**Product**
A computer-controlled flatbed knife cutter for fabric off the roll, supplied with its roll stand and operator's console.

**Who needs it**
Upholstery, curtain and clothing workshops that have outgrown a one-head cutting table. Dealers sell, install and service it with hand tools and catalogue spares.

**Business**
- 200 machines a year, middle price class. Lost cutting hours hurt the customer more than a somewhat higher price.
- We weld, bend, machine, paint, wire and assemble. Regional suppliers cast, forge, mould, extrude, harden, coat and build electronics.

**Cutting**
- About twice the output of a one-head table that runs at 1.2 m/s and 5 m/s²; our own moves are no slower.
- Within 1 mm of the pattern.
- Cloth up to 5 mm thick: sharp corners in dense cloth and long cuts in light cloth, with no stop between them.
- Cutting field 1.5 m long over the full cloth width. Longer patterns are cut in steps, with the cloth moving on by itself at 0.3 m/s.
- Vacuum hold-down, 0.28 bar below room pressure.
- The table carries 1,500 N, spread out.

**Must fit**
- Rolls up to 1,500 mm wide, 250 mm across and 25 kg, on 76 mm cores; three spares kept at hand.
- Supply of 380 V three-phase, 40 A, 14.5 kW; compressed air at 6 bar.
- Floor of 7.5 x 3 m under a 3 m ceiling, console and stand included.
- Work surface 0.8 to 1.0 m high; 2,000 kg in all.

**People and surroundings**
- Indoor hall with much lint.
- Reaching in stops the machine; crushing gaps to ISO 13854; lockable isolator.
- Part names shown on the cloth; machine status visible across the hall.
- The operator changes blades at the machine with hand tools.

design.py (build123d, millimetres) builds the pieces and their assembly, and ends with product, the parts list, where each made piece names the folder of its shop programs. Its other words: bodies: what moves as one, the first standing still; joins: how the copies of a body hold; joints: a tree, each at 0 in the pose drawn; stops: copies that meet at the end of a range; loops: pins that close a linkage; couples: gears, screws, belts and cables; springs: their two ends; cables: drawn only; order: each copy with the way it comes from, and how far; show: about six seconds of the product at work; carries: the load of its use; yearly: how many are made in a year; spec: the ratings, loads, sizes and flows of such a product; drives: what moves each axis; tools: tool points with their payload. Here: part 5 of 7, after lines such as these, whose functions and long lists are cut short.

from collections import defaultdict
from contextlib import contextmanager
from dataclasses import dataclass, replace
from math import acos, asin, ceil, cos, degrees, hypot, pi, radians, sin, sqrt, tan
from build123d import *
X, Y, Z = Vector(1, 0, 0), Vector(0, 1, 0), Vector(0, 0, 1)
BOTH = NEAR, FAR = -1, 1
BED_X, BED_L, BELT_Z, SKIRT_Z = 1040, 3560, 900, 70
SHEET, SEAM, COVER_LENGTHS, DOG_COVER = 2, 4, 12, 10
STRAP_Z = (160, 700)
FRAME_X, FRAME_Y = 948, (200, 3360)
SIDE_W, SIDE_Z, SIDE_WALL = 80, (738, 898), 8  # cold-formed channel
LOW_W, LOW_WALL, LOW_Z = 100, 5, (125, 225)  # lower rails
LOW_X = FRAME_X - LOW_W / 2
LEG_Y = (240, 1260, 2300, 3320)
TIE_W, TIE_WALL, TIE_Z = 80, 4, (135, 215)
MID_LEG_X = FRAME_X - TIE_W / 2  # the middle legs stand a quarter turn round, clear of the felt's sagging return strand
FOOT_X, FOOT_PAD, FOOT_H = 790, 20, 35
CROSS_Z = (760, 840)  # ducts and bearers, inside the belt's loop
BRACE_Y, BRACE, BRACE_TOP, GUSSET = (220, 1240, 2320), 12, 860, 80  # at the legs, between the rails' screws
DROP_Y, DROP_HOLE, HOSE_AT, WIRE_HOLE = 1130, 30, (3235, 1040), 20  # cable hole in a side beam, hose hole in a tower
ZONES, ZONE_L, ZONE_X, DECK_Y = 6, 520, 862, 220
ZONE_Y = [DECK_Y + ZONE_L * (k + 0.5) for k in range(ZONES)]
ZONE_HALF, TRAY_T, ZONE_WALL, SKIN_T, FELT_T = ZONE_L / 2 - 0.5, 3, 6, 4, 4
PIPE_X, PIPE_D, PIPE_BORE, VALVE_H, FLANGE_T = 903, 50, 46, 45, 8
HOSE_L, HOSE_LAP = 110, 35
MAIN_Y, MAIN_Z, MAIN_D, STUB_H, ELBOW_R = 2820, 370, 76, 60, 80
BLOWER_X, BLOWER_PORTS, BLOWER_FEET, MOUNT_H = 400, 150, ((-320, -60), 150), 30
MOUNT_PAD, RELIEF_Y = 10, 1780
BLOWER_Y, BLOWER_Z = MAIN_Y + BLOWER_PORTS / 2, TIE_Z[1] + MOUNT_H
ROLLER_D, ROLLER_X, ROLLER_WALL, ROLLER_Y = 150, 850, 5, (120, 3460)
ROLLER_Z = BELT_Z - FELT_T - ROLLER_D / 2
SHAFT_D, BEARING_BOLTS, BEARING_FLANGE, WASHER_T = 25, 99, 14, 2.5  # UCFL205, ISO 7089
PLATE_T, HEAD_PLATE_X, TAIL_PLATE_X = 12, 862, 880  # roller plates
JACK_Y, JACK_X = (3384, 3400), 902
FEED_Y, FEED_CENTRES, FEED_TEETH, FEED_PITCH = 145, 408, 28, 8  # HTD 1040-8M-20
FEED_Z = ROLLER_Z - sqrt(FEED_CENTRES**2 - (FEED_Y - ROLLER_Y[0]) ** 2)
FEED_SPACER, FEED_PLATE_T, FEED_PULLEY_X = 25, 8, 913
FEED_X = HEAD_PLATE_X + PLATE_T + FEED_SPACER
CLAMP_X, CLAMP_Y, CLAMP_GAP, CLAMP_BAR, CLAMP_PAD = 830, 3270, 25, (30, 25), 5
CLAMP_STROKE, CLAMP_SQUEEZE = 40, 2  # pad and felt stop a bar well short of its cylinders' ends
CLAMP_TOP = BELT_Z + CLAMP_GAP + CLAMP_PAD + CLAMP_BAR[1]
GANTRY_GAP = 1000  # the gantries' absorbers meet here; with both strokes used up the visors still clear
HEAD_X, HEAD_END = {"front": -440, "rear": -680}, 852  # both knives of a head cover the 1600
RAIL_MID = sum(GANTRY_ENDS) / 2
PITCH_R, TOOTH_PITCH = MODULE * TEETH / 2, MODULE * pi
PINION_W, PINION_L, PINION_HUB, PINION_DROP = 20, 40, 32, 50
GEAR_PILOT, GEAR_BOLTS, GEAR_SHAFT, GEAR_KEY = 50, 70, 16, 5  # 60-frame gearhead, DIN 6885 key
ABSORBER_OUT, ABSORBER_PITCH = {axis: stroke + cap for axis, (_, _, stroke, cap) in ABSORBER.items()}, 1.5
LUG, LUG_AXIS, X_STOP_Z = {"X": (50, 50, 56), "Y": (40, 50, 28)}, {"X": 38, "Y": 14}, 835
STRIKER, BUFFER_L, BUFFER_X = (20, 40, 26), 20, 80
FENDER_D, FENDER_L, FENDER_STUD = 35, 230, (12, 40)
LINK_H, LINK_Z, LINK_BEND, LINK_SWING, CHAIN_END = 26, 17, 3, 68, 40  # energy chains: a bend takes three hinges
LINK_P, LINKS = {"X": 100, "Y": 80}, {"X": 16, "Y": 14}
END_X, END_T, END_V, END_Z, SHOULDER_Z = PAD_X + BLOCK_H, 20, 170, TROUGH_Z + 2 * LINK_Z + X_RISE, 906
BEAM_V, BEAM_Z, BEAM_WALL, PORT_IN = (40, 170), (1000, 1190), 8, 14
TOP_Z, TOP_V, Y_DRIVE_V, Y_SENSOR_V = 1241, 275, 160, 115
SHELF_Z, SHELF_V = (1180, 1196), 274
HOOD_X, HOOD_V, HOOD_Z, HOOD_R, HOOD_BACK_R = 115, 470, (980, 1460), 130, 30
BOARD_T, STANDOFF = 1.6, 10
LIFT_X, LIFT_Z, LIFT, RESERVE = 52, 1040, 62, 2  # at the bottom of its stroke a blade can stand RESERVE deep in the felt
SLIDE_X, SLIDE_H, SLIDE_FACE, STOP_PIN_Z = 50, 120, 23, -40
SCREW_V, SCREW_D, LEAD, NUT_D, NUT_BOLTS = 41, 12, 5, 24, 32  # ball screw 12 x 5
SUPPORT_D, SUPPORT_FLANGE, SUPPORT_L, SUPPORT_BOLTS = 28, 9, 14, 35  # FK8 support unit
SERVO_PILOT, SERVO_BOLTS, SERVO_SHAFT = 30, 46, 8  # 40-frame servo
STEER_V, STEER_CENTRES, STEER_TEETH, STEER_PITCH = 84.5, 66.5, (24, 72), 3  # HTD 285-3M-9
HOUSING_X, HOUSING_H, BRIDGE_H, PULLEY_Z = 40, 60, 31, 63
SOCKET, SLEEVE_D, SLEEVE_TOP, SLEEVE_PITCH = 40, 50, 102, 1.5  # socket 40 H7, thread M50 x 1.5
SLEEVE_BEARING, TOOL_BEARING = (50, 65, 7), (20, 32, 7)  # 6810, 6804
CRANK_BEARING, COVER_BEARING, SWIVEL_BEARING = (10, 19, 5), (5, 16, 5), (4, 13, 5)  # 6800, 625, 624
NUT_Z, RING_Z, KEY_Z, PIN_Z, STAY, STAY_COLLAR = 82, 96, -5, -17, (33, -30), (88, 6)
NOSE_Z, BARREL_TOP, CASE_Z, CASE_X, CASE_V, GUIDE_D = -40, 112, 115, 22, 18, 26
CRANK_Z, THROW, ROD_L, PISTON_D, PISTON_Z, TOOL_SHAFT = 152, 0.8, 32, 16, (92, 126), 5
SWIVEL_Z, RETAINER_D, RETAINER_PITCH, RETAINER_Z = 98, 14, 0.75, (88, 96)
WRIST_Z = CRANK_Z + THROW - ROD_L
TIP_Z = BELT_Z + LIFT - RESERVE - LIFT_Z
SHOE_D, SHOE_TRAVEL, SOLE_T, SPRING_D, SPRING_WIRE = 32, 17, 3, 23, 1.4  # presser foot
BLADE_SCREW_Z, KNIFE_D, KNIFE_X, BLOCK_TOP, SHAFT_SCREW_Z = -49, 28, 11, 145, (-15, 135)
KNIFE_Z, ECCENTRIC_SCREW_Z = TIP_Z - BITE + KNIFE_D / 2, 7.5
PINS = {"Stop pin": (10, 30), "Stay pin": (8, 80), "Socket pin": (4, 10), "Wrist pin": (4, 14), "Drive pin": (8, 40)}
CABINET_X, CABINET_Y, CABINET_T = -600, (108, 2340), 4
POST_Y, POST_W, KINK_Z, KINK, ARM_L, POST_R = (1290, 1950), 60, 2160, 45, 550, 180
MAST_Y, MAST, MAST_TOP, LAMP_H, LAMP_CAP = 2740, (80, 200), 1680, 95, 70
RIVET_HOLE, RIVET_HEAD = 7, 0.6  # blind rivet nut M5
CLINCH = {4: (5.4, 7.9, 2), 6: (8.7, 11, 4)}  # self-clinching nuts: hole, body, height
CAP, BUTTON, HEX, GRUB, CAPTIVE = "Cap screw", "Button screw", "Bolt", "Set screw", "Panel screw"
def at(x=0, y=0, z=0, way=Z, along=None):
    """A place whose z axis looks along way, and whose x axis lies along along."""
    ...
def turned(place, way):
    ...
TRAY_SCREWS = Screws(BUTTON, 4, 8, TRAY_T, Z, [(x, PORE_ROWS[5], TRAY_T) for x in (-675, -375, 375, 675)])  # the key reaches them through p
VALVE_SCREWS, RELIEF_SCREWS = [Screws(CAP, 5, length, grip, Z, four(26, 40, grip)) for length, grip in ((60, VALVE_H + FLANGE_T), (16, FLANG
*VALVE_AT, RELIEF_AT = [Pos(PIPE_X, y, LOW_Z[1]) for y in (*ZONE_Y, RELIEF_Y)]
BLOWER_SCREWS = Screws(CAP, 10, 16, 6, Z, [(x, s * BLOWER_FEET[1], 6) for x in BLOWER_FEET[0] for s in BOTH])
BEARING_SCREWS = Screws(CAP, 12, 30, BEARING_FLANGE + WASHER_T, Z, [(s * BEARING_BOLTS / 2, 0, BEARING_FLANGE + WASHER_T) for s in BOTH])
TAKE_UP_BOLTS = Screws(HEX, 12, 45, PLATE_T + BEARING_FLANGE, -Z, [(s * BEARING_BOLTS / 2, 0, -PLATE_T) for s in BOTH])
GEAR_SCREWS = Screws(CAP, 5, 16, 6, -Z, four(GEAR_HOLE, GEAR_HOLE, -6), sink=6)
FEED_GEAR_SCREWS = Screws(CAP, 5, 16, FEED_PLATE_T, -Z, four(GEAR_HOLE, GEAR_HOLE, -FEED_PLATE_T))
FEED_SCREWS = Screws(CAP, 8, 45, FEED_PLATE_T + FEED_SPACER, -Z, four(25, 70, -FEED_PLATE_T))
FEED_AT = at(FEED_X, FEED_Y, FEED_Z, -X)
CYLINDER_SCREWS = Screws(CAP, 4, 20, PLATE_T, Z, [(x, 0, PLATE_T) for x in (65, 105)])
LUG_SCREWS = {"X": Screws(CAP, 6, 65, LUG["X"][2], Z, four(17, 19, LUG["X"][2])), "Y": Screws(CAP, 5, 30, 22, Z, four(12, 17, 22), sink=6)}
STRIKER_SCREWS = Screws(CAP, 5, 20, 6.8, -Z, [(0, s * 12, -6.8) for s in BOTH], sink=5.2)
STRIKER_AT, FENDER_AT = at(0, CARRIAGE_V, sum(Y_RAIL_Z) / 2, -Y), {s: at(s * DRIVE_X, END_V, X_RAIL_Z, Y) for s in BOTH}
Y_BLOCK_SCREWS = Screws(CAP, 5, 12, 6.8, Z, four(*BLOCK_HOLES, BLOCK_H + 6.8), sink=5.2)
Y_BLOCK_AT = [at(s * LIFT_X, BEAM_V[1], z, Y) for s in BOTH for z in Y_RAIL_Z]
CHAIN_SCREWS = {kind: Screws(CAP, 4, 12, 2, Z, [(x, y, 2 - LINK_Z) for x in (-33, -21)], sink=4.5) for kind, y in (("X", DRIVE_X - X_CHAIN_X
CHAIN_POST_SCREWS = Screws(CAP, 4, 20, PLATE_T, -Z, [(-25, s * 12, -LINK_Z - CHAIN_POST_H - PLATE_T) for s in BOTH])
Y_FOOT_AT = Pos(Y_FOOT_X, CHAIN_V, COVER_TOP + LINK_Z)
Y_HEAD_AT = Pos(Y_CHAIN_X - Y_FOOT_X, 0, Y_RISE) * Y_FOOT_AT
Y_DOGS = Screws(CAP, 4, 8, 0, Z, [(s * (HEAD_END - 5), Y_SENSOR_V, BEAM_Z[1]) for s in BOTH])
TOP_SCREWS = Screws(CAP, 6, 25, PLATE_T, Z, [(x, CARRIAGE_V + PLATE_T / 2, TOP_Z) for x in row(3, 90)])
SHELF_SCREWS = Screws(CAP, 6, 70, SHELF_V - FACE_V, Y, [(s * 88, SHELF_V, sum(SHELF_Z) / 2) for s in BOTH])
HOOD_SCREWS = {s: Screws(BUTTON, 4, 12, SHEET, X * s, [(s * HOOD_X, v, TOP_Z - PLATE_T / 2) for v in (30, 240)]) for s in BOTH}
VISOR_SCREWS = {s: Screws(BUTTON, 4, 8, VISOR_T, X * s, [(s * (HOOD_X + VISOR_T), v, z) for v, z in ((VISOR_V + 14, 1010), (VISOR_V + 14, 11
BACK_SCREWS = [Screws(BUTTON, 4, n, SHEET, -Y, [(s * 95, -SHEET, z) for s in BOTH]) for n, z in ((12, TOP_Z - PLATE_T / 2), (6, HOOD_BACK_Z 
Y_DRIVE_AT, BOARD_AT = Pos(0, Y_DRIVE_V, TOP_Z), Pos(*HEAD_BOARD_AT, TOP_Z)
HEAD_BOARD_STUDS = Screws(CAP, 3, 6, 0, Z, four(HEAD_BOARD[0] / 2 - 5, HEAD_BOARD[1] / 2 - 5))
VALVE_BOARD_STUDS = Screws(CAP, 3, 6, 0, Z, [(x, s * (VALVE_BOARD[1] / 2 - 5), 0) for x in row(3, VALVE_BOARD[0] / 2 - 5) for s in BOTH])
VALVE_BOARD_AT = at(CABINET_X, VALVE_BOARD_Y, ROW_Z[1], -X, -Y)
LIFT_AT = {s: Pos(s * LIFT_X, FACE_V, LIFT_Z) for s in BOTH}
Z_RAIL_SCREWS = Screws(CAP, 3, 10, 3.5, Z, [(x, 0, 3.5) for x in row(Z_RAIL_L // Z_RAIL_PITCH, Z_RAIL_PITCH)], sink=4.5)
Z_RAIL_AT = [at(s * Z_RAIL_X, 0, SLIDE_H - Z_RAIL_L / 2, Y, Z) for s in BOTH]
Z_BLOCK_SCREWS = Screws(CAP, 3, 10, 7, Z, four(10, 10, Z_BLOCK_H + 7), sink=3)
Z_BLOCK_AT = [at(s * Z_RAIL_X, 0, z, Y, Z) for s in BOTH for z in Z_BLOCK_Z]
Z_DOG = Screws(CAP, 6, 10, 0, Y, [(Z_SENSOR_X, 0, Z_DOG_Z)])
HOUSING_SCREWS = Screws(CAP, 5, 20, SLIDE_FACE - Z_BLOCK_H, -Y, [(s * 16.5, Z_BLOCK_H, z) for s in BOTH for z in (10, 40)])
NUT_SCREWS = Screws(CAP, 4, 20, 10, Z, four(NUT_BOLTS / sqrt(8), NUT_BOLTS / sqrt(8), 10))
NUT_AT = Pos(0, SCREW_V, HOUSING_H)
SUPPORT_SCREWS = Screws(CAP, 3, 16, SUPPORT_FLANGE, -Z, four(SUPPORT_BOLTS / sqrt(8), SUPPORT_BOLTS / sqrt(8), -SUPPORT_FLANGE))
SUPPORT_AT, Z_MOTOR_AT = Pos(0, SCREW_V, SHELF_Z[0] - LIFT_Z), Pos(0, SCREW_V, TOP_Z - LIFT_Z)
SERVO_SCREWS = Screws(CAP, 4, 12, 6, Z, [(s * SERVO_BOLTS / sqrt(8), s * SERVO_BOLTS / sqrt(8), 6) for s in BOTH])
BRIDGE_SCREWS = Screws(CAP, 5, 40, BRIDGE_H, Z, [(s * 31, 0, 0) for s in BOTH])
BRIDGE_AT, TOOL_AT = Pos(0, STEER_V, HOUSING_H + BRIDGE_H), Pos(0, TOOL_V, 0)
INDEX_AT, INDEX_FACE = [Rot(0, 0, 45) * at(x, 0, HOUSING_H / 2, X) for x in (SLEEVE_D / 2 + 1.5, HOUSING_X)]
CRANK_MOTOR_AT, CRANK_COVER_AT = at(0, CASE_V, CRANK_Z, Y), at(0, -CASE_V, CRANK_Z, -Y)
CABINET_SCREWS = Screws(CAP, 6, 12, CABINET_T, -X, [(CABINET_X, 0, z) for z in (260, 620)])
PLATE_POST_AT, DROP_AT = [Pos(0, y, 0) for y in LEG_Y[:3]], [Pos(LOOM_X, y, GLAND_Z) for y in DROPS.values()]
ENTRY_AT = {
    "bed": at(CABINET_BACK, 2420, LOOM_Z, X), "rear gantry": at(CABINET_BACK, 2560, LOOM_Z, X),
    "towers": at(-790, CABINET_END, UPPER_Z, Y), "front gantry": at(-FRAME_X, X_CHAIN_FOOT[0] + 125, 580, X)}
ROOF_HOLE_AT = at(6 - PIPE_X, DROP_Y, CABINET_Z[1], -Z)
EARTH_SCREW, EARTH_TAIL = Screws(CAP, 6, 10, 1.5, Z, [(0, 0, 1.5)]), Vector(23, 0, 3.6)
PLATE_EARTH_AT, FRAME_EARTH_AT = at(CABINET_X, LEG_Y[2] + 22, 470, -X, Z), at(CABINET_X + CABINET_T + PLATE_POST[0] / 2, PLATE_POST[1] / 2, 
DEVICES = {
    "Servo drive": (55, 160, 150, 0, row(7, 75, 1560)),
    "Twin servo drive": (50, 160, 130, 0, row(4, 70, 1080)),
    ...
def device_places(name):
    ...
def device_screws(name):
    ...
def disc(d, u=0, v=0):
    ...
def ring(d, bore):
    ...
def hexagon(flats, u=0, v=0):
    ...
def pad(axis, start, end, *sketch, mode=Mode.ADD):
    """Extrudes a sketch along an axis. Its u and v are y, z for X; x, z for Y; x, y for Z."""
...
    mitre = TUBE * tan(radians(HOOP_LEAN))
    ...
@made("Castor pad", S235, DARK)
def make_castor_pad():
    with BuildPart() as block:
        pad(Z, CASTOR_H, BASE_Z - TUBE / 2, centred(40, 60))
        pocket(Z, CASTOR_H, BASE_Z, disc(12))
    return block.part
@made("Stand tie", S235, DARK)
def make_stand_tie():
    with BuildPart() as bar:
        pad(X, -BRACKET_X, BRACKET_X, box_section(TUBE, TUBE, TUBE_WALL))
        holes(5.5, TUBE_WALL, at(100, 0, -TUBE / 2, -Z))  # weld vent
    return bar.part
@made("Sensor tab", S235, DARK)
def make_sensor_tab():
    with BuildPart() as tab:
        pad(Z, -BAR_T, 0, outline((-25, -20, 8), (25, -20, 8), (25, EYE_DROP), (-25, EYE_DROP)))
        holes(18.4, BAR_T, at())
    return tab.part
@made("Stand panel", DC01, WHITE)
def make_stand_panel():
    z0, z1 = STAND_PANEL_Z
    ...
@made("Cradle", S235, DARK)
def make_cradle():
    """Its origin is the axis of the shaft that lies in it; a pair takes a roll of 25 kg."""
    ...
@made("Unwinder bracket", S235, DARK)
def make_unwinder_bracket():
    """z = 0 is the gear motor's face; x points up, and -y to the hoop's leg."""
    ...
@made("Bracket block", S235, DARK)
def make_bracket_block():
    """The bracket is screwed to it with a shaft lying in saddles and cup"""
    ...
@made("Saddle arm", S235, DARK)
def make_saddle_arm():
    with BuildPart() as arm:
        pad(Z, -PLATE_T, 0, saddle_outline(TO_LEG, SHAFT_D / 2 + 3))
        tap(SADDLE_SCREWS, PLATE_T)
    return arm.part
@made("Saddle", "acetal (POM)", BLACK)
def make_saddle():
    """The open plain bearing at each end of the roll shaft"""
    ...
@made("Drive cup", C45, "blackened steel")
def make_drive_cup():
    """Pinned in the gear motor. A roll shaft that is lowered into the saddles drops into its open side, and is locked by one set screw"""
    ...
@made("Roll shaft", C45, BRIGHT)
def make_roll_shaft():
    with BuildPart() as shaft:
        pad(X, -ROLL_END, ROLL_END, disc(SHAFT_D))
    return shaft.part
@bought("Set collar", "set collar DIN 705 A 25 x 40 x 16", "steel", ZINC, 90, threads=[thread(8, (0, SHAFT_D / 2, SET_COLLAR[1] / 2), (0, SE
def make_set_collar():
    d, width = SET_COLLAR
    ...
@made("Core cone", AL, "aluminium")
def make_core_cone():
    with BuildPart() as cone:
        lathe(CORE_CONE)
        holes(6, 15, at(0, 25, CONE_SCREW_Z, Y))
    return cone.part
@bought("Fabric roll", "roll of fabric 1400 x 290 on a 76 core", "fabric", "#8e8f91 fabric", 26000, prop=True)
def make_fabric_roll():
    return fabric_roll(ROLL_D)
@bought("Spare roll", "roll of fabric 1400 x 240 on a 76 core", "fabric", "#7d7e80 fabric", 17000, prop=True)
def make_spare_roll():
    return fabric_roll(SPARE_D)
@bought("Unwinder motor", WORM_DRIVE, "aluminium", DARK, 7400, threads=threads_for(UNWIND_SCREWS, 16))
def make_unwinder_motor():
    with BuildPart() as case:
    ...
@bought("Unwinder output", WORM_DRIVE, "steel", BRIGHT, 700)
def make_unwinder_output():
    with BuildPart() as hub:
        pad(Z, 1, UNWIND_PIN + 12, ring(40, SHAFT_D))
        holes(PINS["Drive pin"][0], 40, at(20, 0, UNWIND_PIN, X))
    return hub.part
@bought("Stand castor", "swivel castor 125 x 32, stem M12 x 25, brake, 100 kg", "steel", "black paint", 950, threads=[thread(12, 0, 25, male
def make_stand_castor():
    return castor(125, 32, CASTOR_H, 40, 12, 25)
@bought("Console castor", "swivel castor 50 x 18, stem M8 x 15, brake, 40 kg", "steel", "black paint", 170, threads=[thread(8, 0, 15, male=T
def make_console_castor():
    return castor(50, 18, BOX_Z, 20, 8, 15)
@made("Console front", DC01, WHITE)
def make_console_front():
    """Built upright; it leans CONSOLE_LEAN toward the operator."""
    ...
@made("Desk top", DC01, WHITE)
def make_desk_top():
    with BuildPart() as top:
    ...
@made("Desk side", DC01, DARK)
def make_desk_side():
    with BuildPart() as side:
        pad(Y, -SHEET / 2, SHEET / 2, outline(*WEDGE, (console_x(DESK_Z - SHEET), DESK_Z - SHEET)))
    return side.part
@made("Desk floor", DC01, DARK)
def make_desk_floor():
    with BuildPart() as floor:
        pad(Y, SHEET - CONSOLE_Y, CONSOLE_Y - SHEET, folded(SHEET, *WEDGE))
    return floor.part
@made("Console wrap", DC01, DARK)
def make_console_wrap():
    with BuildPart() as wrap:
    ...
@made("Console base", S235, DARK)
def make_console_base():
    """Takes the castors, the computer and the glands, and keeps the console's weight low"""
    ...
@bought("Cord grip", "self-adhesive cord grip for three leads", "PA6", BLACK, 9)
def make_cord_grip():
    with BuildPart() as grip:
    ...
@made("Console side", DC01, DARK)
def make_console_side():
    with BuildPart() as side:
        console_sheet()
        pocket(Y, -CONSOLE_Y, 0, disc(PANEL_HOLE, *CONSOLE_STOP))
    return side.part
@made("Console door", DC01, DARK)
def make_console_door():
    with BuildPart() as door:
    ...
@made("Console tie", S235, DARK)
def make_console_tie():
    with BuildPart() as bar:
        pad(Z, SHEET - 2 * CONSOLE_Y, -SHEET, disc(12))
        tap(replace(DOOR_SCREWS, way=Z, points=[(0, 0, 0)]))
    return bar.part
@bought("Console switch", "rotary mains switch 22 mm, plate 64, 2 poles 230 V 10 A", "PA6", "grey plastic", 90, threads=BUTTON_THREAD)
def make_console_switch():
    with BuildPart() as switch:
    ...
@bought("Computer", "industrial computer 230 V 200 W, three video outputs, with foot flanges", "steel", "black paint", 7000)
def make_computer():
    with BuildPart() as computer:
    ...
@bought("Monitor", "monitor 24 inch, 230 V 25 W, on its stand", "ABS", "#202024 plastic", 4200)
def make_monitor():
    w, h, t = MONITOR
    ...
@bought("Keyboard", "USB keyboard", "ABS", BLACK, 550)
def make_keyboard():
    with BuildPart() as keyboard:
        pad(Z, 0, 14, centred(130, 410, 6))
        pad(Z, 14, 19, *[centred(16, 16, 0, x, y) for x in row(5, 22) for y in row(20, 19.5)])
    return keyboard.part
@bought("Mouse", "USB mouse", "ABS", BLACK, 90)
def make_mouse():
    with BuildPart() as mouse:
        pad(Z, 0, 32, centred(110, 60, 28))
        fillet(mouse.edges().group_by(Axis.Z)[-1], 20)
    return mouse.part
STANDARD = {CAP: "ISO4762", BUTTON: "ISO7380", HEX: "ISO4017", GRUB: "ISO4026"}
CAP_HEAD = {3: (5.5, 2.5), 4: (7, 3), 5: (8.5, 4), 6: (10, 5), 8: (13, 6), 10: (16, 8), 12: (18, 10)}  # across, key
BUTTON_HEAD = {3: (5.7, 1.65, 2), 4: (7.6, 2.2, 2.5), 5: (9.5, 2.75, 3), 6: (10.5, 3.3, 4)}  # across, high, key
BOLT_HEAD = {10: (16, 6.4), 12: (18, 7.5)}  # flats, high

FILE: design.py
NUTS = {"Nut M10": ("ISO4032 M10", 10, 16, 8.4), "Nut M12": ("ISO4032 M12", 12, 18, 10.8), "Nut M16": ("ISO4032 M16", 16, 24, 14.8), "Fine nut M8": ("ISO4035 M8x1", 8, 13, 4)}
BEARINGS = {  # number, sizes, where the rings part, grams of the inner and the outer ring
    "Sleeve": ("6810", SLEEVE_BEARING, 55, (16, 36)), "Tool": ("6804", TOOL_BEARING, 23.8, (5, 13)), "Crank": ("6800", CRANK_BEARING, 12.9, (1.5, 4)),
    "Cover": ("625", COVER_BEARING, 8.5, (1.1, 3.9)), "Swivel": ("624", SWIVEL_BEARING, 7.2, (0.8, 2.4))}
BEARING_PLAY = {"Crank": " C4"}  # both of its rings are pressed

PIECES.update({name: {"bought": size[0]} for name, size in NUTS.items()})
PIECES.update({name: {"bought": f"ISO2338 {d}x{length}"} for name, (d, length) in PINS.items()})
PIECES["Wrist pin"] = {"bought": "hardened and ground dowel pin ISO 8734 A, 4 x 14", "material": "bearing steel", "finish": BRIGHT, "grams": 1.4}
PIECES.update({
    f"{name} bearing {part}": {"bought": f"sealed ball bearing {number}-2RS{BEARING_PLAY.get(name, '')}, {d} x {outside} x {width}", "material": "bearing steel", "finish": BRIGHT, "grams": grams}
    for name, (number, (d, outside, width), _, rings) in BEARINGS.items() for part, grams in zip(("inner", "outer"), rings)})


def screw_piece(kind, m, length):
    name = f"{kind} M{m}x{length}"
    if kind == CAPTIVE:
        PIECES[name] = {"bought": f"captive panel screw M{m} x {length}, head 22", "material": STAINLESS, "finish": "chrome", "grams": 14, "threads": [thread(m, 0, -length, male=True)]}
    else:
        PIECES[name] = {"bought": f"{STANDARD[kind]} M{m}x{length}", "finish": ZINC if kind == HEX else "black steel"}
    return name


def make_screw(kind, m, length):
    with BuildPart() as screw:
        lathe([(0, -length), (0.8 * m, -length), (m, 0.1 * m - length), (m, 0), (0, 0)])
        if kind == CAP:
            across, key = CAP_HEAD[m]
            lathe([(0, 0), (across, 0), (across, 0.9 * m), (0.9 * across, m), (0, m)])
            pocket(Z, 0.45 * m, m, hexagon(key))
        elif kind == HEX:
            pad(Z, 0, BOLT_HEAD[m][1], hexagon(BOLT_HEAD[m][0]).rotate(Axis.Z, 30))
        elif kind == GRUB:
            pocket(Z, -0.39 * length, 0, hexagon(m / 2))
        else:
            across, high, key = BUTTON_HEAD[m] if kind == BUTTON else (22, 5, 5)
            lathe([(0, 0), (across, 0), (across, 0.15 * high), (0.9 * across, 0.4 * high), (0.5 * across, high), (0, high)])
            pocket(Z, 0.35 * high, high, hexagon(key))
    return screw.part


def make_nut(name):
    _, m, flats, high = NUTS[name]
    with BuildPart() as nut:
        pad(Z, 0, high, hexagon(flats).rotate(Axis.Z, 30))
        pocket(Z, 0, high, disc(m))
    return nut.part


@listed("Clinch nut M4", bought="CLINCH M4")
@listed("Clinch nut M6", bought="CLINCH M6")
def make_clinch_nut(name):
    m = int(name[-1])
    shank, body, high = CLINCH[m]
    with BuildPart() as nut:
        lathe([(m, -0.9), (shank, -0.9), (shank, 0), (body, 0), (body, high), (m, high)])
    return nut.part


@bought("Rivet nut", "blind rivet nut M5, reduced head, sheet 0.5-3, steel", ZINC, ZINC, 1.6, threads=[thread(5, -6.4, -11.9)])
def make_rivet_nut():
    with BuildPart() as nut:
        lathe([(5, -11.9), (6.9, -11.9), (6.9, -4), (RIVET_HOLE, -3.5), (RIVET_HOLE, 0), (7.9, 0), (7.9, RIVET_HEAD), (5.6, RIVET_HEAD), (5.6, -6.4), (5, -6.4)])
    return nut.part


@listed("Washer M12", bought="ISO7089 M12")
def make_washer():
    with BuildPart() as washer:
        pad(Z, 0, WASHER_T, ring(24, 13))
    return washer.part


@listed("Fender stud", bought="ROD M{}x{}".format(*FENDER_STUD))
def make_fender_stud():
    with BuildPart() as stud:
        pad(Z, -FENDER_STUD[1], 0, disc(FENDER_STUD[0]))
    return stud.part


def make_pin(name):
    d, length = PINS[name]
    with BuildPart() as pin:
        pad(Z, 0, length, disc(d))
        chamfer(pin.edges().filter_by(GeomType.CIRCLE), 0.1 * d)
    return pin.part


def make_bearing_ring(name, part):
    _, (bore, outside, width), split, _ = BEARINGS[name]
    with BuildPart() as bearing:
        pad(Z, 0, width, ring(split, bore) if part == "inner" else ring(outside, split + 0.1))
    return bearing.part


# ---------------------------------------------------------------- fitting

COPIES, BODIES = defaultdict(list), defaultdict(list)
ORDER, JOINS, JOINTS, COUPLES, LOOPS, STOPS, SPRINGS, DRIVES, TOOLS, CABLES = ([] for _ in range(10))
HERE, ABOUT = Location(), Rot(0, 0, 180)


def numbers(vector, digits=5):
    return [round(n, digits) + 0.0 for n in vector]


@dataclass
class Bench:
    """Fits copies to one body, measured from one place, and notes each step. A move leads from a copy's seat outward."""

    body: str
    place: Location
    steps: list

    def on(self, body):
        return replace(self, body=body)

    def at(self, place):
        return replace(self, place=self.place * place)

    def point(self, *xyz):
        return numbers((self.place * Pos(Vector(*xyz))).position)

    def way(self, vector):
        return numbers(turned(self.place, vector))

    def via(self, *points):
        return [(self.body, Vector(self.point(p)), None) for p in points]

    def copy(self, name, place=HERE):
        COPIES[name].append(self.place * place)
        BODIES[self.body].append(f"{name}-{len(COPIES[name])}")
        return BODIES[self.body][-1]

    def step(self, copies, *moves, **words):
        if len(moves) == 1:
            words.update({"from": self.way(moves[0].normalized()), "travel": round(moves[0].length, 1)})
        elif moves:
            words["path"] = [self.way(move) for move in moves]
        self.steps.append({"put": copies, **words})
        return copies

    def put(self, name, place=HERE, *moves, **joins):
        """One copy, or one on each of a list of places; weld=, press= and the like name what they are joined to."""
        many = isinstance(place, list)
        copies = self.step([self.copy(name, p) for p in (place if many else [place])], *moves)
        for kind, others in joins.items():
            JOINS.extend([copy, other, kind] for copy in copies for other in ([others] if isinstance(others, str) else others))
        return copies if many else copies[0]

    def screw(self, *patterns, path=()):
        for s in patterns:
            self.put(screw_piece(s.kind, s.m, s.length), heads(s), *(path or [s.way * (s.length + s.sink + 1)]))

    def sheet(self, name, screws, place=HERE, *moves, t=SHEET, **joins):
        """A sheet that comes with a nut clinched in behind each of the screws."""
        with self.group(f"{name.lower()} {len(COPIES[name]) + 1} with nuts", *moves) as aside:
            copy = aside.put(name, place, **joins)
            aside.put(f"Clinch nut M{screws.m}", [head * Rot(180, 0, 0) for head in heads(screws, screws.grip + t)], screws.way * -5, press=copy)
        return copy

    def earth(self, place):
        self.at(place).put("Earth lug", HERE, Z * 15)
        self.screw(EARTH_SCREW.at(place))

    def set_screw(self, m, length, way, radius, z, travel=20):
        """A set screw whose tip bears at this radius from the z axis."""
        return self.put(screw_piece(GRUB, m, length), at(*(way * (radius + length) + Z * z), way), way * travel)

    def bearing(self, name, place, inner, outer, move):
        """The two rings of a ball bearing, each on its own body."""
        return self.step([self.on(inner).copy(f"{name} bearing inner", place), self.on(outer).copy(f"{name} bearing outer", place)], move)

    @contextmanager
    def group(self, name, *moves):
        """What is built aside and then fitted as one."""
        aside = replace(self, steps=[])
        yield aside
        self.steps.append({"group": name, "steps": aside.steps})
        self.step([f"@{name}"], *moves)

    def joint(self, name, kind, axis, span=None, **words):
        """A joint at this place; gives the bench of the body that it moves."""
        JOINTS.append({"name": name, "type": kind, "on": self.body, "moves": name, "at": self.point(), "axis": self.way(axis), **({"range": span} if span else {}), **words})
        return self.on(name)


def drive(joint, by, rated, peak, speed, **words):
    DRIVES.append({"joint": joint.body, "by": list(by), "rated": rated, "peak": peak, "speed": speed, **words})


def couple(follows, leader, between, **words):
    COUPLES.append({"follows": follows.body, "drive": leader.body, "between": list(between), **words})


def across(side, x, thickness):
    """The place of a flat piece that is drawn on the far side from x outward."""
    return HERE if side == FAR else Pos(-2 * x - thickness, 0, 0)


def facing(side, y=0):
    """The near copy of a piece is the far one, turned about the bed's middle line at y."""
    return HERE if side == FAR else Pos(0, 2 * y, 0) * ABOUT


SIDE_NAME = {NEAR: "near", FAR: "far"}


def weld_frame(bed):
    rails = {FAR: bed.put("Manifold rail")}
    for e, y in zip(BOTH, FRAME_Y):
        bed.put("Manifold cap", at(LOW_X, y, sum(LOW_Z) / 2, Y * e), Y * 20 * e, weld=rails[FAR])
    ties = bed.put("Foot tie", [Pos(0, y, 0) for y in LEG_Y], Z * 150, weld=rails[FAR])
    blower_ties = bed.put("Blower tie", [Pos(0, BLOWER_Y + s * BLOWER_FEET[1], -MOUNT_PAD) for s in BOTH], Z * 150, weld=rails[FAR])
    rails[NEAR] = bed.put("Lower rail", Pos(-2 * LOW_X, 0, 0), -X * 50, weld=ties + blower_ties)
    for tie_copy, y in zip(ties, LEG_Y):
        bed.put("Foot pad", [Pos(s * FOOT_X, y, TIE_Z[0]) for s in BOTH], -Z * 30, weld=tie_copy)
    for tie_copy, place in zip(ties, PLATE_POST_AT):
        bed.put("Plate post", place, Z * 30, weld=tie_copy)
    for tie_copy, s in zip(blower_ties, BOTH):
        bed.put("Mount pad", [Pos(BLOWER_X + x, BLOWER_Y + s * BLOWER_FEET[1], TIE_Z[1]) for x in BLOWER_FEET[0]], Z * 30, weld=tie_copy)
    bed.put("Gland lug", DROP_AT, X * 60, weld=rails[NEAR])
    floor = bed.put("Cabinet floor", HERE, Z * 500, weld=ties[:3])
    bed.put("Outrigger", [Pos(0, y, 0) for y in (*POST_Y, MAST_Y)], X * 50, weld=rails[FAR])
    bed.put("Main stub", Pos(LOW_X, MAIN_Y, LOW_Z[1]), Z * 50, weld=rails[FAR])
    legs = {}
    for s in BOTH:
        middle = [Pos(s * MID_LEG_X, y, 0) * Rot(0, 0, -90 * s) for y in LEG_Y[1:-1]]
        legs[s] = bed.put("Leg", [Pos(s * LOW_X, LEG_Y[0], 0) * ABOUT, *middle], Z * 100, weld=rails[s])
        legs[s] = legs[s] + [bed.put("Rear leg", Pos(s * LOW_X, LEG_Y[-1], 0), Z * 100, weld=rails[s])]
    partition = bed.put("Cabinet partition", HERE, Z * 600, weld=floor)
    roof = bed.put("Cabinet roof", HERE, Z * 100, weld=[partition, *legs[NEAR][:3]])
    bed.put("Trough wall", HERE, -X * 150, weld=[roof, *legs[NEAR][:3]])
    beams = {FAR: bed.put("Far side beam", HERE, Z * 50, weld=legs[FAR])}
    pipes = bed.put("Zone pipe", VALVE_AT, -Z * 30, X * 400)
    ducts = [bed.put("Zone duct", Pos(0, y, 0), -X * 90, Z * 200, weld=[beams[FAR], pipe]) for y, pipe in zip(ZONE_Y, pipes)]
    bearers = bed.put("Bearer", [Pos(0, DECK_Y + k * ZONE_L, 0) for k in range(ZONES + 1)], -X * 90, Z * 200, weld=beams[FAR])
    beams[NEAR] = bed.put("Near side beam", HERE, -X * 150, weld=legs[NEAR] + ducts + bearers)
    head_plates = []
    for s in BOTH:
        for name in ("Rail ledge", "Rail pad"):
            bed.put(name, facing(s, RAIL_MID), X * 50 * s, weld=beams[s])
        head_plates.append(bed.put("Head plate", across(s, HEAD_PLATE_X, PLATE_T), -Y * 200, weld=legs[s][0]))
        tail_plate = bed.put("Tail plate", across(s, TAIL_PLATE_X, PLATE_T), Y * 50, weld=[legs[s][-1], beams[s], bearers[-1]])
        bed.put("Tower post", facing(s, CLAMP_Y), Z * 30, weld=beams[s])
        bed.put("Jack lug", Pos(s * JACK_X, 0, ROLLER_Z), X * 100 * s, weld=tail_plate)
        head_rail = bed.put(f"{SIDE_NAME[s].title()} head rail", HERE, X * 400 * s, weld=legs[s])
        for y, leg in zip(BRACE_Y, legs[s]):
            bed.put("Brace gusset", Pos(0, y, 0) * facing(s), X * 400 * s, weld=[head_rail, leg])
            bed.put("Cover brace", Pos(0, y, 0) * facing(s), Z * 400, weld=head_rail)
        bed.put(f"{SIDE_NAME[s].title()} sill", HERE, X * 400 * s, weld=rails[s])
    bed.put("Front strap", [Pos(0, 0, z) for z in STRAP_Z], -Y * 150, weld=head_plates)
    for k, (x, y) in enumerate((s * FOOT_X, y) for y in LEG_Y for s in BOTH):
        with bed.at(Pos(x, y, 0)).group(f"foot {k + 1}", -Z * 30) as foot:
            foot.put("Levelling foot")
            foot.put("Nut M16", Pos(0, 0, TIE_Z[0] - FOOT_PAD - NUTS["Nut M16"][3]), Z * 40)


def fit_suction(bed):
    for k, place in enumerate(VALVE_AT):
        with bed.at(place).group(f"zone hose {k + 1}", -Z * (HOSE_LAP + 3), -X * 150) as aside:
            stub = aside.put("Flange stub", HERE, Z * 20, weld=aside.put("Pipe flange"))
            hose = aside.put("Zone hose", HERE, Z * 40, clamp=[stub, f"Zone pipe-{k + 1}"])
            for z in (HOSE_LAP / 2, HOSE_L - HOSE_LAP / 2):
                aside.put("Zone clip", Pos(0, 0, HOSE_Z + z), Z * HOSE_L, clamp=hose)
    bed.put("Zone valve", VALVE_AT, -X * 100)
    bed.put("Relief valve", RELIEF_AT, -X * 100)
    for half, way in ((VALVE_SCREWS.points[:2], (-X * 150, Y * BED_L)), (VALVE_SCREWS.points[2:], (X * 400,))):
        bed.screw(replace(VALVE_SCREWS, points=half).at(*VALVE_AT), path=(Z * (VALVE_SCREWS.length + 10), *way))
    bed.screw(RELIEF_SCREWS.at(RELIEF_AT))
    with bed.at(Pos(LOW_X, MAIN_Y, LOW_Z[1])).group("elbow", Z * 50, X * 400) as aside:
        elbow = aside.put("Suction elbow")
        aside.put("Hose clip", Pos(0, 0, STUB_H - 20), -Z * 40, clamp=elbow)
        aside.put("Hose clip", at(-ELBOW_R - 28, 0, MAIN_Z - LOW_Z[1], X), -X * 40, clamp=elbow)
    blower = bed.at(Pos(BLOWER_X, BLOWER_Y, BLOWER_Z))
    blower.put("Blower mount", [Pos(x, y, -MOUNT_H) for x, y, _ in BLOWER_SCREWS.points], Z * 40)
    with blower.group("blower", -X * 60, Y * 1100) as aside:
        aside.put("Blower")
        aside.put("Suction filter", at(0, -BLOWER_PORTS / 2, PORT_Z, X), X * 40)
    blower.screw(BLOWER_SCREWS)
    blower.put("Silencer", at(0, BLOWER_PORTS / 2, PORT_Z, X), X * 900)


def fit_board(bench, name, studs):
    bench.put("Board standoff", heads(studs), Z * 10)
    bench.put(name, Pos(0, 0, STANDOFF), Z * 250)
    bench.screw(studs.at(Pos(0, 0, STANDOFF + BOARD_T)))


def fit_electrics(bed):
    with bed.group("electrical plate", -X * 15, -Y * 2400) as plate:
        plate.sheet("Electrical plate", EARTH_SCREW.at(PLATE_EARTH_AT), t=CABINET_T)
        plate.earth(PLATE_EARTH_AT)
        fit_board(plate.at(VALVE_BOARD_AT), "Valve board", VALVE_BOARD_STUDS)
        for name in DEVICES:
            plate.put(name, device_places(name), -X * 200)
            plate.screw(device_screws(name).at(*device_places(name)))
    bed.screw(CABINET_SCREWS.at(*PLATE_POST_AT), path=(-X * 200, -Y * 2400))
    bed.earth(PLATE_POST_AT[2] * FRAME_EARTH_AT)
    bed.put("Lead gland", DROP_AT, Z * 60)
    for name, place in ENTRY_AT.items():
        bed.at(place).put("Cable entry", HERE, Z * 20, snap="Trough wall-1" if name == "front gantry" else "Cabinet partition-1")
    bed.put("Sheet grommet", ROOF_HOLE_AT, -Z * 20, snap="Cabinet roof-1")
    for s, side in SIDE_NAME.items():
        bed.put("Drop grommet", at(s * PIPE_X, DROP_Y, SIDE_Z[0], -Z), -Z * 20, snap=f"{side.title()} side beam-1")


def fit_deck(bed):
    for k, y in enumerate(ZONE_Y):
        zone = bed.at(Pos(0, y, CROSS_Z[1]))
        with zone.group(f"tray {k + 1}", Z * 100) as aside:
            tray = aside.put("Zone tray")
            walls = aside.put("Zone wall", [Pos(s * (ZONE_X - ZONE_WALL / 2), 0, 0) for s in BOTH], Z * 60, weld=tray)
        zone.screw(TRAY_SCREWS)
        core = zone.put("Honeycomb core", HERE, Z * 100, glue=tray)
        zone.put("Deck skin", HERE, Z * 50, glue=[core, tray, *walls])


def build_roller(roller, along, driven):
    tube = roller.put("Roller tube")
    for s in BOTH:
        end = roller.at(at(s * ROLLER_X, way=X * s, along=along))
        plug = end.put("Roller plug", HERE, Z * 40, weld=tube)
        end.put("Drive journal" if driven and s == FAR else "Journal", HERE, Z * 50, press=plug)
    return tube


def fit_flange_bearing(seat_bench, shaft, travel):
    seat_bench.step([seat_bench.copy("Bearing housing"), seat_bench.on(shaft.body).copy("Bearing insert")], Z * travel)


def lock_flange_bearing(seat_bench, shaft):
    seat_bench.on(shaft.body).set_screw(6, 6, Y, SHAFT_D / 2, COLLAR_Z, 8)


def fit_geared_servo(bench, name, output, turn=HERE):
    return bench.step([bench.copy(f"{name} gearhead"), bench.on(output.body).copy(f"{name} output", turn), bench.copy(f"{name} motor")], Z * 60)[:2]


def fit_conveyor(bed):
    front, rear = [bed.at(Pos(0, y, ROLLER_Z)) for y in ROLLER_Y]
    roller, idler = front.joint("belt feed", "hinge", X), rear.joint("rear roller", "hinge", X)
    to_motor = Vector(0, FEED_Y - ROLLER_Y[0], FEED_Z - ROLLER_Z).normalized()
    pulley_at, seats = at(FEED_PULLEY_X, way=X, along=to_motor), [at(s * (HEAD_PLATE_X + PLATE_T), way=X * s, along=Z * s) for s in BOTH]
    with roller.group("front roller", -Y * 250) as aside:
        front_tube = build_roller(aside, to_motor, driven=True)
        for place in seats:
            fit_flange_bearing(aside.on(bed.body).at(place), roller, 80)
            lock_flange_bearing(aside.at(place), roller)
        aside.put("Journal key", at(ROLLER_X, way=X, along=to_motor), to_motor * 100)
        roller_pulley = aside.put("Roller pulley", pulley_at, X * 40)
        aside.at(pulley_at).set_screw(6, 12, X, SHAFT_D / 2 + 3, FEED_PULLEY_MID, 30)
    for place in seats:
        front.put("Washer M12", heads(BEARING_SCREWS.at(place), WASHER_T), turned(place, Z) * 5, -Y * 150)
        front.screw(BEARING_SCREWS.at(place))

    seats = [at(s * (TAIL_PLATE_X + PLATE_T), way=X * s, along=Z * -s) for s in BOTH]
    rear.screw(*[TAKE_UP_BOLTS.at(place) for place in seats])
    for s in BOTH:
        with bed.at(at(s * JACK_X, JACK_Y[1], ROLLER_Z, Y)).group(f"{SIDE_NAME[s]} jack", Z * 150) as jack:
            jack.put(screw_piece(HEX, 10, 50), Pos(0, 0, ROLLER_Y[1] - JACK_Y[1] - 34.04 - BOLT_HEAD[10][1]))
            jack.put("Nut M10", HERE, -Z * 30)
    with idler.group("rear roller", Y * 250) as aside:
        rear_tube = build_roller(aside, Y, driven=False)
    for place in seats:
        fit_flange_bearing(rear.at(place), idler, 150)
        rear.put("Washer M12", heads(BEARING_SCREWS.at(place), WASHER_T), turned(place, Z) * 40)
        rear.put("Nut M12", heads(BEARING_SCREWS.at(place)), turned(place, Z) * 40)
        lock_flange_bearing(rear.at(place), idler)

    motor = bed.at(FEED_AT)
    output = bed.at(Pos(0, FEED_Y, FEED_Z)).joint("feed motor", "hinge", X)
    motor.put("Feed spacer", [Pos(x, y, FEED_SPACER) for x, y, _ in FEED_SCREWS.points], -Z * 200)
    with motor.group("feed drive", -Z * 400) as aside:
        aside.put("Feed motor plate")
        servo = fit_geared_servo(aside, "Feed", output, FEED_AT.inverse() * at(FEED_X, FEED_Y, FEED_Z, -X, to_motor))
        aside.screw(FEED_GEAR_SCREWS)
    motor.screw(FEED_SCREWS)
    feed_pulley_copy = output.put("Feed pulley", pulley_at, X * 150)
    output.at(pulley_at).set_screw(6, 12, X, GEAR_SHAFT / 2 + 2, FEED_PULLEY_MID, 30)
    # The toothed belt is slipped on slack; the felt is drawn round the rollers and spliced there
    feed_belt, felt = bed.step([front.copy("Feed belt", pulley_at * Pos(0, 0, FEED_PULLEY_MID)), bed.copy("Felt belt")], in_place="wound")
    couple(output, roller, (feed_pulley_copy, roller_pulley), belt=feed_belt)
    couple(idler, roller, (rear_tube, front_tube), belt=felt)
    drive(roller, servo, 44, 49, 305)  # the servo could peak at 88; its drive spares the toothed belt


def fit_absorbers(bench, axis, places):
    absorbers = []
    for place in places:
        lug = bench.at(place)
        lug.put("Stop lug" if axis == "X" else "Head stop lug", HERE, Z * 100)
        lug.screw(LUG_SCREWS[axis])
        mouth = lug.at(at(LUG[axis][0] / 2, 0, LUG_AXIS[axis], X, Z))
        absorbers.append(mouth.put(f"{axis} absorber", HERE, -Z * (LUG[axis][0] + ABSORBER_OUT[axis] + 2), X * 100))
        mouth.put(f"{axis} absorber nut", Pos(0, 0, SHEET - LUG[axis][0]), -Z * 45, X * 100)
    return absorbers


def fit_fender(bench, name):
    bench.put("Fender stud", Pos(0, 0, FENDER_STUD[1] / 2), Z * 25)
    with bench.group(f"{name} fender", Z * 25) as aside:
        aside.put("Fender")
        with aside.group(f"{name} absorber", Z * 30) as end:
            absorber = end.put("Gantry absorber", Pos(0, 0, GANTRY_GAP / 2 - END_V - ABSORBER_OUT["X"]))
            end.put("X absorber nut", at(z=FENDER_L - SHEET, way=-Z), -Z * 35)
    return absorber


def fit_pinion_drive(bench, name, axis, slide, rack, rolled, sign):
    """A geared servo whose pinion has rolled so far from its rack's middle gap, and turns by sign."""
    pinion, turn = bench.joint(name, "hinge", Z), Rot(0, 0, sign * degrees(rolled / PITCH_R) - (90 if axis == "Y" else 0))
    servo = fit_geared_servo(bench, axis, pinion, turn)
    bench.screw(GEAR_SCREWS)
    hub = pinion.at(turn * Pos(0, 0, -PINION_DROP))
    wheel = hub.put("Pinion", HERE, -Z * 45)
    hub.set_screw(4, 6, X, GEAR_SHAFT / 2 + 2, PINION_SCREW_Z)
    couple(pinion, slide, (wheel, rack), ratio=sign * degrees(1 / PITCH_R))
    return servo


def fit_cylinders(bench, name, kind, plates, base_z):
    """Two air cylinders on their plates, and the padded bar that they press on the belt."""
    y = plates[FAR].position.Y
    bar = bench.at(Pos(0, y, CLAMP_TOP)).joint(name, "slide", Z, [-CLAMP_GAP - CLAMP_SQUEEZE, 0])
    bench.put("Cylinder plate", list(plates.values()), turned(plates[FAR], Z) * 30)
    bench.screw(CYLINDER_SCREWS.at(*plates.values()))
    with bar.group(name, -Z * 10, -Y * 150) as aside:
        aside.put("Clamp pad", HERE, -Z * 20, glue=aside.put("Clamp bar"))
    for s in BOTH:
        place = Pos(s * CLAMP_X, y, base_z)
        cylinder = bench.step([bench.copy(f"{kind} cylinder", place), bench.on(name).copy(f"{kind} rod", place)], Z * 260)
    drive(bar, cylinder, 370, 370, 200)


def fit_tool_barrel(head, sleeve, block, name, oscillating):
    """Guide tube, bearings and barrel under a tool's head; the barrel goes on warm, and turns with the sleeve."""
    with head.group(f"{name} guide tube", -Z * 190) as aside:
        tube = aside.put("Guide tube", press=block)
        rings = [aside.bearing("Tool", Pos(0, 0, BARREL_TOP - k * TOOL_BEARING[2]), head.body, sleeve.body, -Z * 30) for k in (1, 2)]
        aside.put("Snap ring", Pos(0, 0, SNAP_Z[0]), -Z * 10, snap=tube)
        aside.on(sleeve.body).put("Lock ring", Pos(0, 0, RING_Z), Z * 40)
    with head.on(sleeve.body).group(f"{name} barrel", -Z * 180) as aside:
        barrel = aside.put("Tool barrel", press=[outer for _, outer in rings])
        if oscillating:
            aside.put("Holder bush", HERE, -Z * 20, press=barrel)
    JOINS.extend([inner, tube, "press"] for inner, _ in rings)
    return barrel


def build_oscillating_knife(head, sleeve, name):
    pin_at = at(0, 0, CRANK_Z + THROW, Y, Z)
    crank = head.at(Pos(0, 0, CRANK_Z)).joint(f"{name} oscillation", "hinge", Y)
    rod = crank.at(Pos(0, 0, THROW)).joint(f"{name} rod", "hinge", Y)
    piston = head.at(Pos(0, 0, WRIST_Z)).joint(f"{name} piston", "slide", Z, [-2 * THROW, 0])
    holder = sleeve.at(Pos(0, 0, NOSE_Z)).joint(f"{name} blade", "slide", Z, [-2 * THROW, 0])
    LOOPS.append({"between": [rod.body, piston.body], "at": piston.point(), "axis": head.way(Y)})
    LOOPS.append({"between": [piston.body, holder.body], "at": head.point(0, 0, SWIVEL_Z + SWIVEL_BEARING[2] / 2), "axis": head.way(Z)})

    case = head.put("Crank case")
    with head.group(f"{name} crank train", -Z * 60) as train:
        link = train.on(rod.body).put("Connecting rod", pin_at)
        train.on(rod.body).put("Rod liner", pin_at * Pos(-ROD_L, 0, 0), Y * 10, press=link)
        crank_inner, crank_outer = train.bearing("Crank", pin_at * Pos(0, 0, -CRANK_BEARING[2] / 2), crank.body, rod.body, Y * 10)
        crosshead = train.on(piston.body).put("Piston", HERE, -Z * 20)
        train.on(piston.body).put("Wrist pin", at(0, -PINS["Wrist pin"][1] / 2, WRIST_Z, Y), Y * 20, press=crosshead)
        with train.on(holder.body).group(f"{name} holder", -Z * 15) as aside:
            aside.put("Blade holder")
            aside.on(piston.body).put("Bearing retainer", HERE, Z * 15)
            _, swivel_outer = aside.bearing("Swivel", Pos(0, 0, SWIVEL_Z), holder.body, piston.body, Z * 10)
            aside.screw(SWIVEL_SCREW)
    with head.at(CRANK_MOTOR_AT).group(f"{name} crank motor", Z * 50) as aside:
        motor = aside.step([aside.copy("Tool motor"), aside.on(crank.body).copy("Tool rotor")])
        hub = replace(aside, body=crank.body, place=head.place * pin_at)
        hub.put("Eccentric", HERE, -Z * 40, press=crank_inner)
        hub.set_screw(3, 5, X, TOOL_SHAFT / 2 - THROW, ECCENTRIC_SCREW_Z)
    with head.at(CRANK_COVER_AT).group(f"{name} crank cover", Z * 30) as aside:
        cover = aside.put("Crank cover")
        cover_inner, cover_outer = aside.bearing("Cover", Pos(0, 0, -2), crank.body, head.body, -Z * 10)
    head.screw(SERVO_SCREWS.at(CRANK_MOTOR_AT), SERVO_SCREWS.at(CRANK_COVER_AT), GREASE_PLUG)
    # A sleeve through the cover presses its bearing's inner ring on, while the shaft stands on a pin through the motor's back.
    # Bore and shaft are a transition fit as sold, and both are drawn at their nominal size
    JOINS.extend([a, b, "press"] for a, b in ((crank_outer, link), (swivel_outer, crosshead), (cover_outer, cover), (cover_inner, motor[1])))
    barrel = fit_tool_barrel(head, sleeve, case, f"{name} oscillating", oscillating=True)
    nose, shoe = head.on(sleeve.body), sleeve.at(Pos(0, 0, NOSE_SCREW_Z)).joint(f"{name} presser foot", "slide", Z, [0, SHOE_TRAVEL])
    nose.put("Steering key", at(0, 0, PIN_Z, Y), Y * 30, press=barrel)
    head.on(holder.body).put("Oscillating blade", HERE, -Z * 20)
    head.on(holder.body).set_screw(3, 4, X, 2.5, BLADE_SCREW_Z)
    with head.on(shoe.body).group(shoe.body, -Z * 60) as aside:
        foot = aside.put("Presser foot")
        spring = aside.put("Foot spring", Pos(0, 0, TIP_Z + SOLE_T), Z * 60)
    peg = nose.set_screw(4, 8, Y, BUSH[1] / 2, NOSE_SCREW_Z)
    SPRINGS.append({"copy": spring, "from": [shoe.body, head.point(0, 0, TIP_Z + SOLE_T)], "to": [sleeve.body, head.point(0, 0, NOSE_Z)]})
    STOPS.extend({"joint": shoe.body, "at": end, "between": [foot, stop]} for end, stop in ((0, peg), (SHOE_TRAVEL, barrel)))
    drive(crank, motor, 0.08, 0.24, 18000 * 6)
    return barrel


def build_round_knife(head, sleeve, name):
    knife = sleeve.at(Pos(0, 0, KNIFE_Z)).joint(f"{name} round knife", "hinge", X)
    shaft = sleeve.joint(f"{name} knife shaft", "hinge", Z)
    barrel = fit_tool_barrel(head, sleeve, head.put("Motor block"), f"{name} round", oscillating=False)
    with head.on(shaft.body).group(f"{name} mitre gear", -Z * 190) as aside:
        _, gear_in, gear_out = aside.step([aside.on(sleeve.body).copy("Mitre case"), aside.copy("Mitre input"), aside.on(knife.body).copy("Mitre output")])
        aside.put("Drive shaft", HERE, Z * 20)
        aside.set_screw(3, 3, Y, TOOL_SHAFT / 2, SHAFT_SCREW_Z[0])
    top = head.at(Pos(0, 0, BLOCK_TOP))
    motor = top.step([top.copy("Tool motor"), top.on(shaft.body).copy("Tool rotor")], Z * 50)
    top.screw(SERVO_SCREWS)
    head.on(shaft.body).set_screw(3, 3, Y, TOOL_SHAFT / 2, SHAFT_SCREW_Z[1], 30)
    head.on(knife.body).put("Round blade", at(KNIFE_X, 0, KNIFE_Z, X), X * 30)
    head.on(knife.body).screw(KNIFE_SCREW)
    head.on(sleeve.body).set_screw(4, 6, Y, BUSH[1] / 2 - 1, NOSE_SCREW_Z)
    couple(shaft, knife, (gear_in, gear_out), ratio=1, unit=True)
    drive(knife, motor, 0.07, 0.2, 12000 * 6, **{"with": sleeve.body})
    return barrel


def fit_slide(mount, plate, name):
    """A lift's rails, and on them its slide with ball screw and sleeve bearings."""
    lift = mount.joint(f"{name} Z", "slide", Z, [-LIFT, 0])
    spindle = mount.at(SUPPORT_AT).joint(f"{name} screw", "hinge", Z)
    sleeve = lift.at(TOOL_AT).joint(f"{name} C", "hinge", Z)
    mount.put("Z rail", Z_RAIL_AT, Y * 30)
    mount.screw(Z_RAIL_SCREWS.at(*Z_RAIL_AT), Z_DOG)
    pin = mount.put("Stop pin", at(0, -10, STOP_PIN_Z, Y), Y * 30, press=plate)
    with lift.group(f"{name} slide", Z * 230) as aside:
        slide = aside.put("Slide plate")
        aside.put("Z block", Z_BLOCK_AT, -Y * 20)
        aside.screw(Z_BLOCK_SCREWS.at(*Z_BLOCK_AT))
        housing = aside.put("Steering housing", HERE, Y * 20)
        aside.screw(HOUSING_SCREWS)
        for z, way in ((0, -Z), (HOUSING_H - SLEEVE_BEARING[2], Z)):
            JOINS.append([aside.bearing("Sleeve", TOOL_AT * Pos(0, 0, z), sleeve.body, lift.body, way * 80)[1], housing, "press"])
        screw_set = aside.step([aside.on(spindle.body).copy("Ball screw", SUPPORT_AT), aside.copy("Ball nut", NUT_AT)], Z * 160)
        aside.screw(NUT_SCREWS.at(NUT_AT))
        aside.put("Proximity sensor", Z_SENSOR_AT, Y * 50)
        aside.put("Fine nut M8", Z_SENSOR_FACE, Y * 50)
    couple(spindle, lift, screw_set, ratio=-360 / LEAD, unit=True)
    STOPS.append({"joint": lift.body, "at": -LIFT, "between": [slide, pin]})
    return lift, spindle, sleeve, housing, slide

def fit_steering(lift, sleeve, housing, name):
    bridge = lift.at(BRIDGE_AT)
    rotor_bench, inner_rings = bridge.joint(f"{name} C rotor", "hinge", Z), BODIES[sleeve.body][:]
    bridge.put("Motor bridge", HERE, Y * 160)
    bridge.screw(BRIDGE_SCREWS)
    with sleeve.group(f"{name} sleeve", -Z * 110, Y * 120) as aside:
        # The inner rings are a push fit, and the sleeve nut clamps them
        aside.put("Socket pin", at(0, 17, KEY_Z, Y), Y * 20, press=aside.put("Steering sleeve", press=inner_rings))
    hub = sleeve.at(Pos(0, 0, PULLEY_Z) * Rot(0, 0, 90 + 180 / STEER_TEETH[1]))
    wheel = hub.put("Sleeve pulley", HERE, Z * 60)
    sleeve.put("Sleeve nut", Pos(0, 0, NUT_Z), Z * 40)
    hub.set_screw(4, 6, X, SLEEVE_D / 2, PULLEY_SCREW_Z)
    lift.at(TOOL_AT * INDEX_AT).put("Proximity sensor", HERE, Z * 16)
    lift.at(TOOL_AT * INDEX_FACE).put("Fine nut M8", HERE, Z * 33)
    lift.put("Stay pin", TOOL_AT * Pos(*STAY, HOUSING_H - 15), Z * 80, press=housing)
    with bridge.group(f"{name} C motor", Z * 300) as aside:
        servo = aside.step([aside.copy("C motor"), aside.on(rotor_bench.body).copy("C rotor")])
        hub = aside.on(rotor_bench.body).at(Pos(0, 0, PULLEY_Z - HOUSING_H - BRIDGE_H))
        pulley = hub.put("Motor pulley", HERE, -Z * 25)
        hub.set_screw(4, 4, X, SERVO_SHAFT / 2, PULLEY_SCREW_Z)
    bridge.screw(SERVO_SCREWS)
    # An endless belt, looped over both pulleys before the bridge is drawn back
    belt, = lift.step([lift.copy("Steering belt", at(0, STEER_V, PULLEY_Z + 6, Z, Y))], in_place="wound")
    couple(rotor_bench, sleeve, (pulley, wheel), belt=belt)
    drive(sleeve, servo, 0.9, 2.7, 3600)


CHAINS = {}


def chain_turns(kind, lying):
    """The angles of a chain's hinges, from its foot on, while so many links lie in the trough."""
    return [180 / LINK_BEND if lying <= k < lying + LINK_BEND else 0 for k in range(LINKS[kind])]


def fit_chain(foot, head, kind, axis):
    """An energy chain from the hinge at its foot, whose x looks at the bend, to the hinge at its head."""
    ahead = Vector(foot.way(X))
    lying = round((LINKS[kind] - LINK_BEND + 1 + (head.place.position - foot.place.position).dot(ahead) / LINK_P[kind]) / 2)
    link, benches = foot, []
    for k, turn in enumerate(chain_turns(kind, lying)):
        link = link.at(Rot(0, -turn, 0)).joint(f"{head.body} chain {k + 1}", "hinge", -Y, [-turn, LINK_SWING - turn], limp=True)
        link.step([link.copy(f"{kind} chain link")], in_place="opened")  # each link's eyes spring over the pins of the last
        benches.append(link)
        link = link.at(Pos(LINK_P[kind], 0, 0))
    LOOPS.append({"between": [link.body, head.body], "at": head.point(), "axis": foot.way(Y)})
    CHAINS[head.body] = benches, kind, lying, round(ahead.dot(axis))


def fit_head(gantry, carriage, rack, name, e):
    with carriage.group(f"{name} carriage plate", Y * 60) as aside:
        plate, striker = aside.put("Carriage plate"), aside.put("Striker", STRIKER_AT, -Y * 20)
        aside.screw(STRIKER_SCREWS.at(STRIKER_AT))
    carriage.screw(Y_BLOCK_SCREWS.at(*Y_BLOCK_AT))
    tools = {NEAR: ("oscillating", build_oscillating_knife, 0), FAR: ("round", build_round_knife, KNIFE_X)}
    lifts = {s: fit_slide(carriage.at(LIFT_AT[s]), plate, f"{name} {tools[s][0]}") for s in BOTH}
    with carriage.group(f"{name} shelf", Z * 100) as aside:
        aside.put("Bearing shelf")
        for s, (lift, spindle, _, _, slide) in lifts.items():
            support = aside.at(LIFT_AT[s] * SUPPORT_AT)
            support.step([support.copy("Support housing"), support.on(spindle.body).copy("Support rings")], -Z * 30)
            support.screw(SUPPORT_SCREWS)
            buffer = aside.put("Buffer", at(s * BUFFER_X, BUFFER_V, SHELF_Z[0], -Z), -Z * 30)
            STOPS.append({"joint": lift.body, "at": 0, "between": [slide, buffer]})
        aside.put("Pointer", Pos(0, POINTER_V, SHELF_Z[0] - 10), Z * 50)
    carriage.screw(SHELF_SCREWS)
    couplings = {}
    for s, (_, spindle, *_) in lifts.items():
        spindle.put("Fine nut M8", Pos(0, 0, SUPPORT_L), Z * 50)
        couplings[s] = spindle.put("Coupling", Pos(0, 0, SUPPORT_L + 8), Z * 50, clamp=BODIES[spindle.body][0])
    with carriage.group(f"{name} top plate", Z * 80) as aside:
        aside.put("Top plate")
        drive(carriage, fit_pinion_drive(aside.at(Y_DRIVE_AT), f"{name} Y pinion", "Y", carriage, rack, HEAD_X[name], e), 215, 640, 1500)
        aside.put("Proximity sensor", Pos(0, Y_SENSOR_V, BEAM_Z[1] + Y_DOGS.m + SENSOR_GAP), -Z * 30)
        aside.put("Fine nut M8", at(0, Y_SENSOR_V, TOP_Z - PLATE_T, -Z), -Z * 50)
        fit_board(aside.at(BOARD_AT), "Head board", HEAD_BOARD_STUDS)
        aside.put("Chain post", Y_HEAD_AT, Z * 30)
        aside.put("Chain head", Y_HEAD_AT, Z * 30)
        aside.screw(CHAIN_POST_SCREWS.at(Y_HEAD_AT), CHAIN_SCREWS["Y"].at(Y_HEAD_AT))
    carriage.screw(TOP_SCREWS)
    fit_chain(gantry.at(Y_FOOT_AT), carriage.at(Y_HEAD_AT), "Y", X)
    for s, (lift, spindle, sleeve, housing, _) in lifts.items():
        top = carriage.at(LIFT_AT[s] * Z_MOTOR_AT)
        servo = top.step([top.copy("Z motor"), top.on(spindle.body).copy("Z rotor")], Z * 230)
        top.screw(SERVO_SCREWS)
        JOINS.append([couplings[s], servo[1], "clamp"])
        drive(lift, servo, 360, 1080, 250, brake=True)
        fit_steering(lift, sleeve, housing, f"{name} {tools[s][0]}")
    for s, (kind, build, offset) in tools.items():
        lift, _, sleeve, *_ = lifts[s]
        with lift.at(TOOL_AT).group(f"{name} {kind} tool", Z * 480) as head:
            TOOLS.append({"on": build(head, sleeve, name), "at": head.point(offset, 0, TIP_Z), "payload_kg": 5})
    with carriage.group(f"{name} hood", Z * 480) as aside:
        wrap = aside.sheet("Hood wrap", BACK_SCREWS[1])
        for s in BOTH:
            aside.sheet("Chain cheek" if s == FAR else "Hood cheek", VISOR_SCREWS[s], across(s, HOOD_X - SHEET, SHEET), X * 20 * s, weld=wrap)
    carriage.put("Hood back", HERE, -Y * 250)
    carriage.put("Visor", HERE, Y * 200)
    carriage.screw(*HOOD_SCREWS.values(), *BACK_SCREWS, *VISOR_SCREWS.values())
    return striker
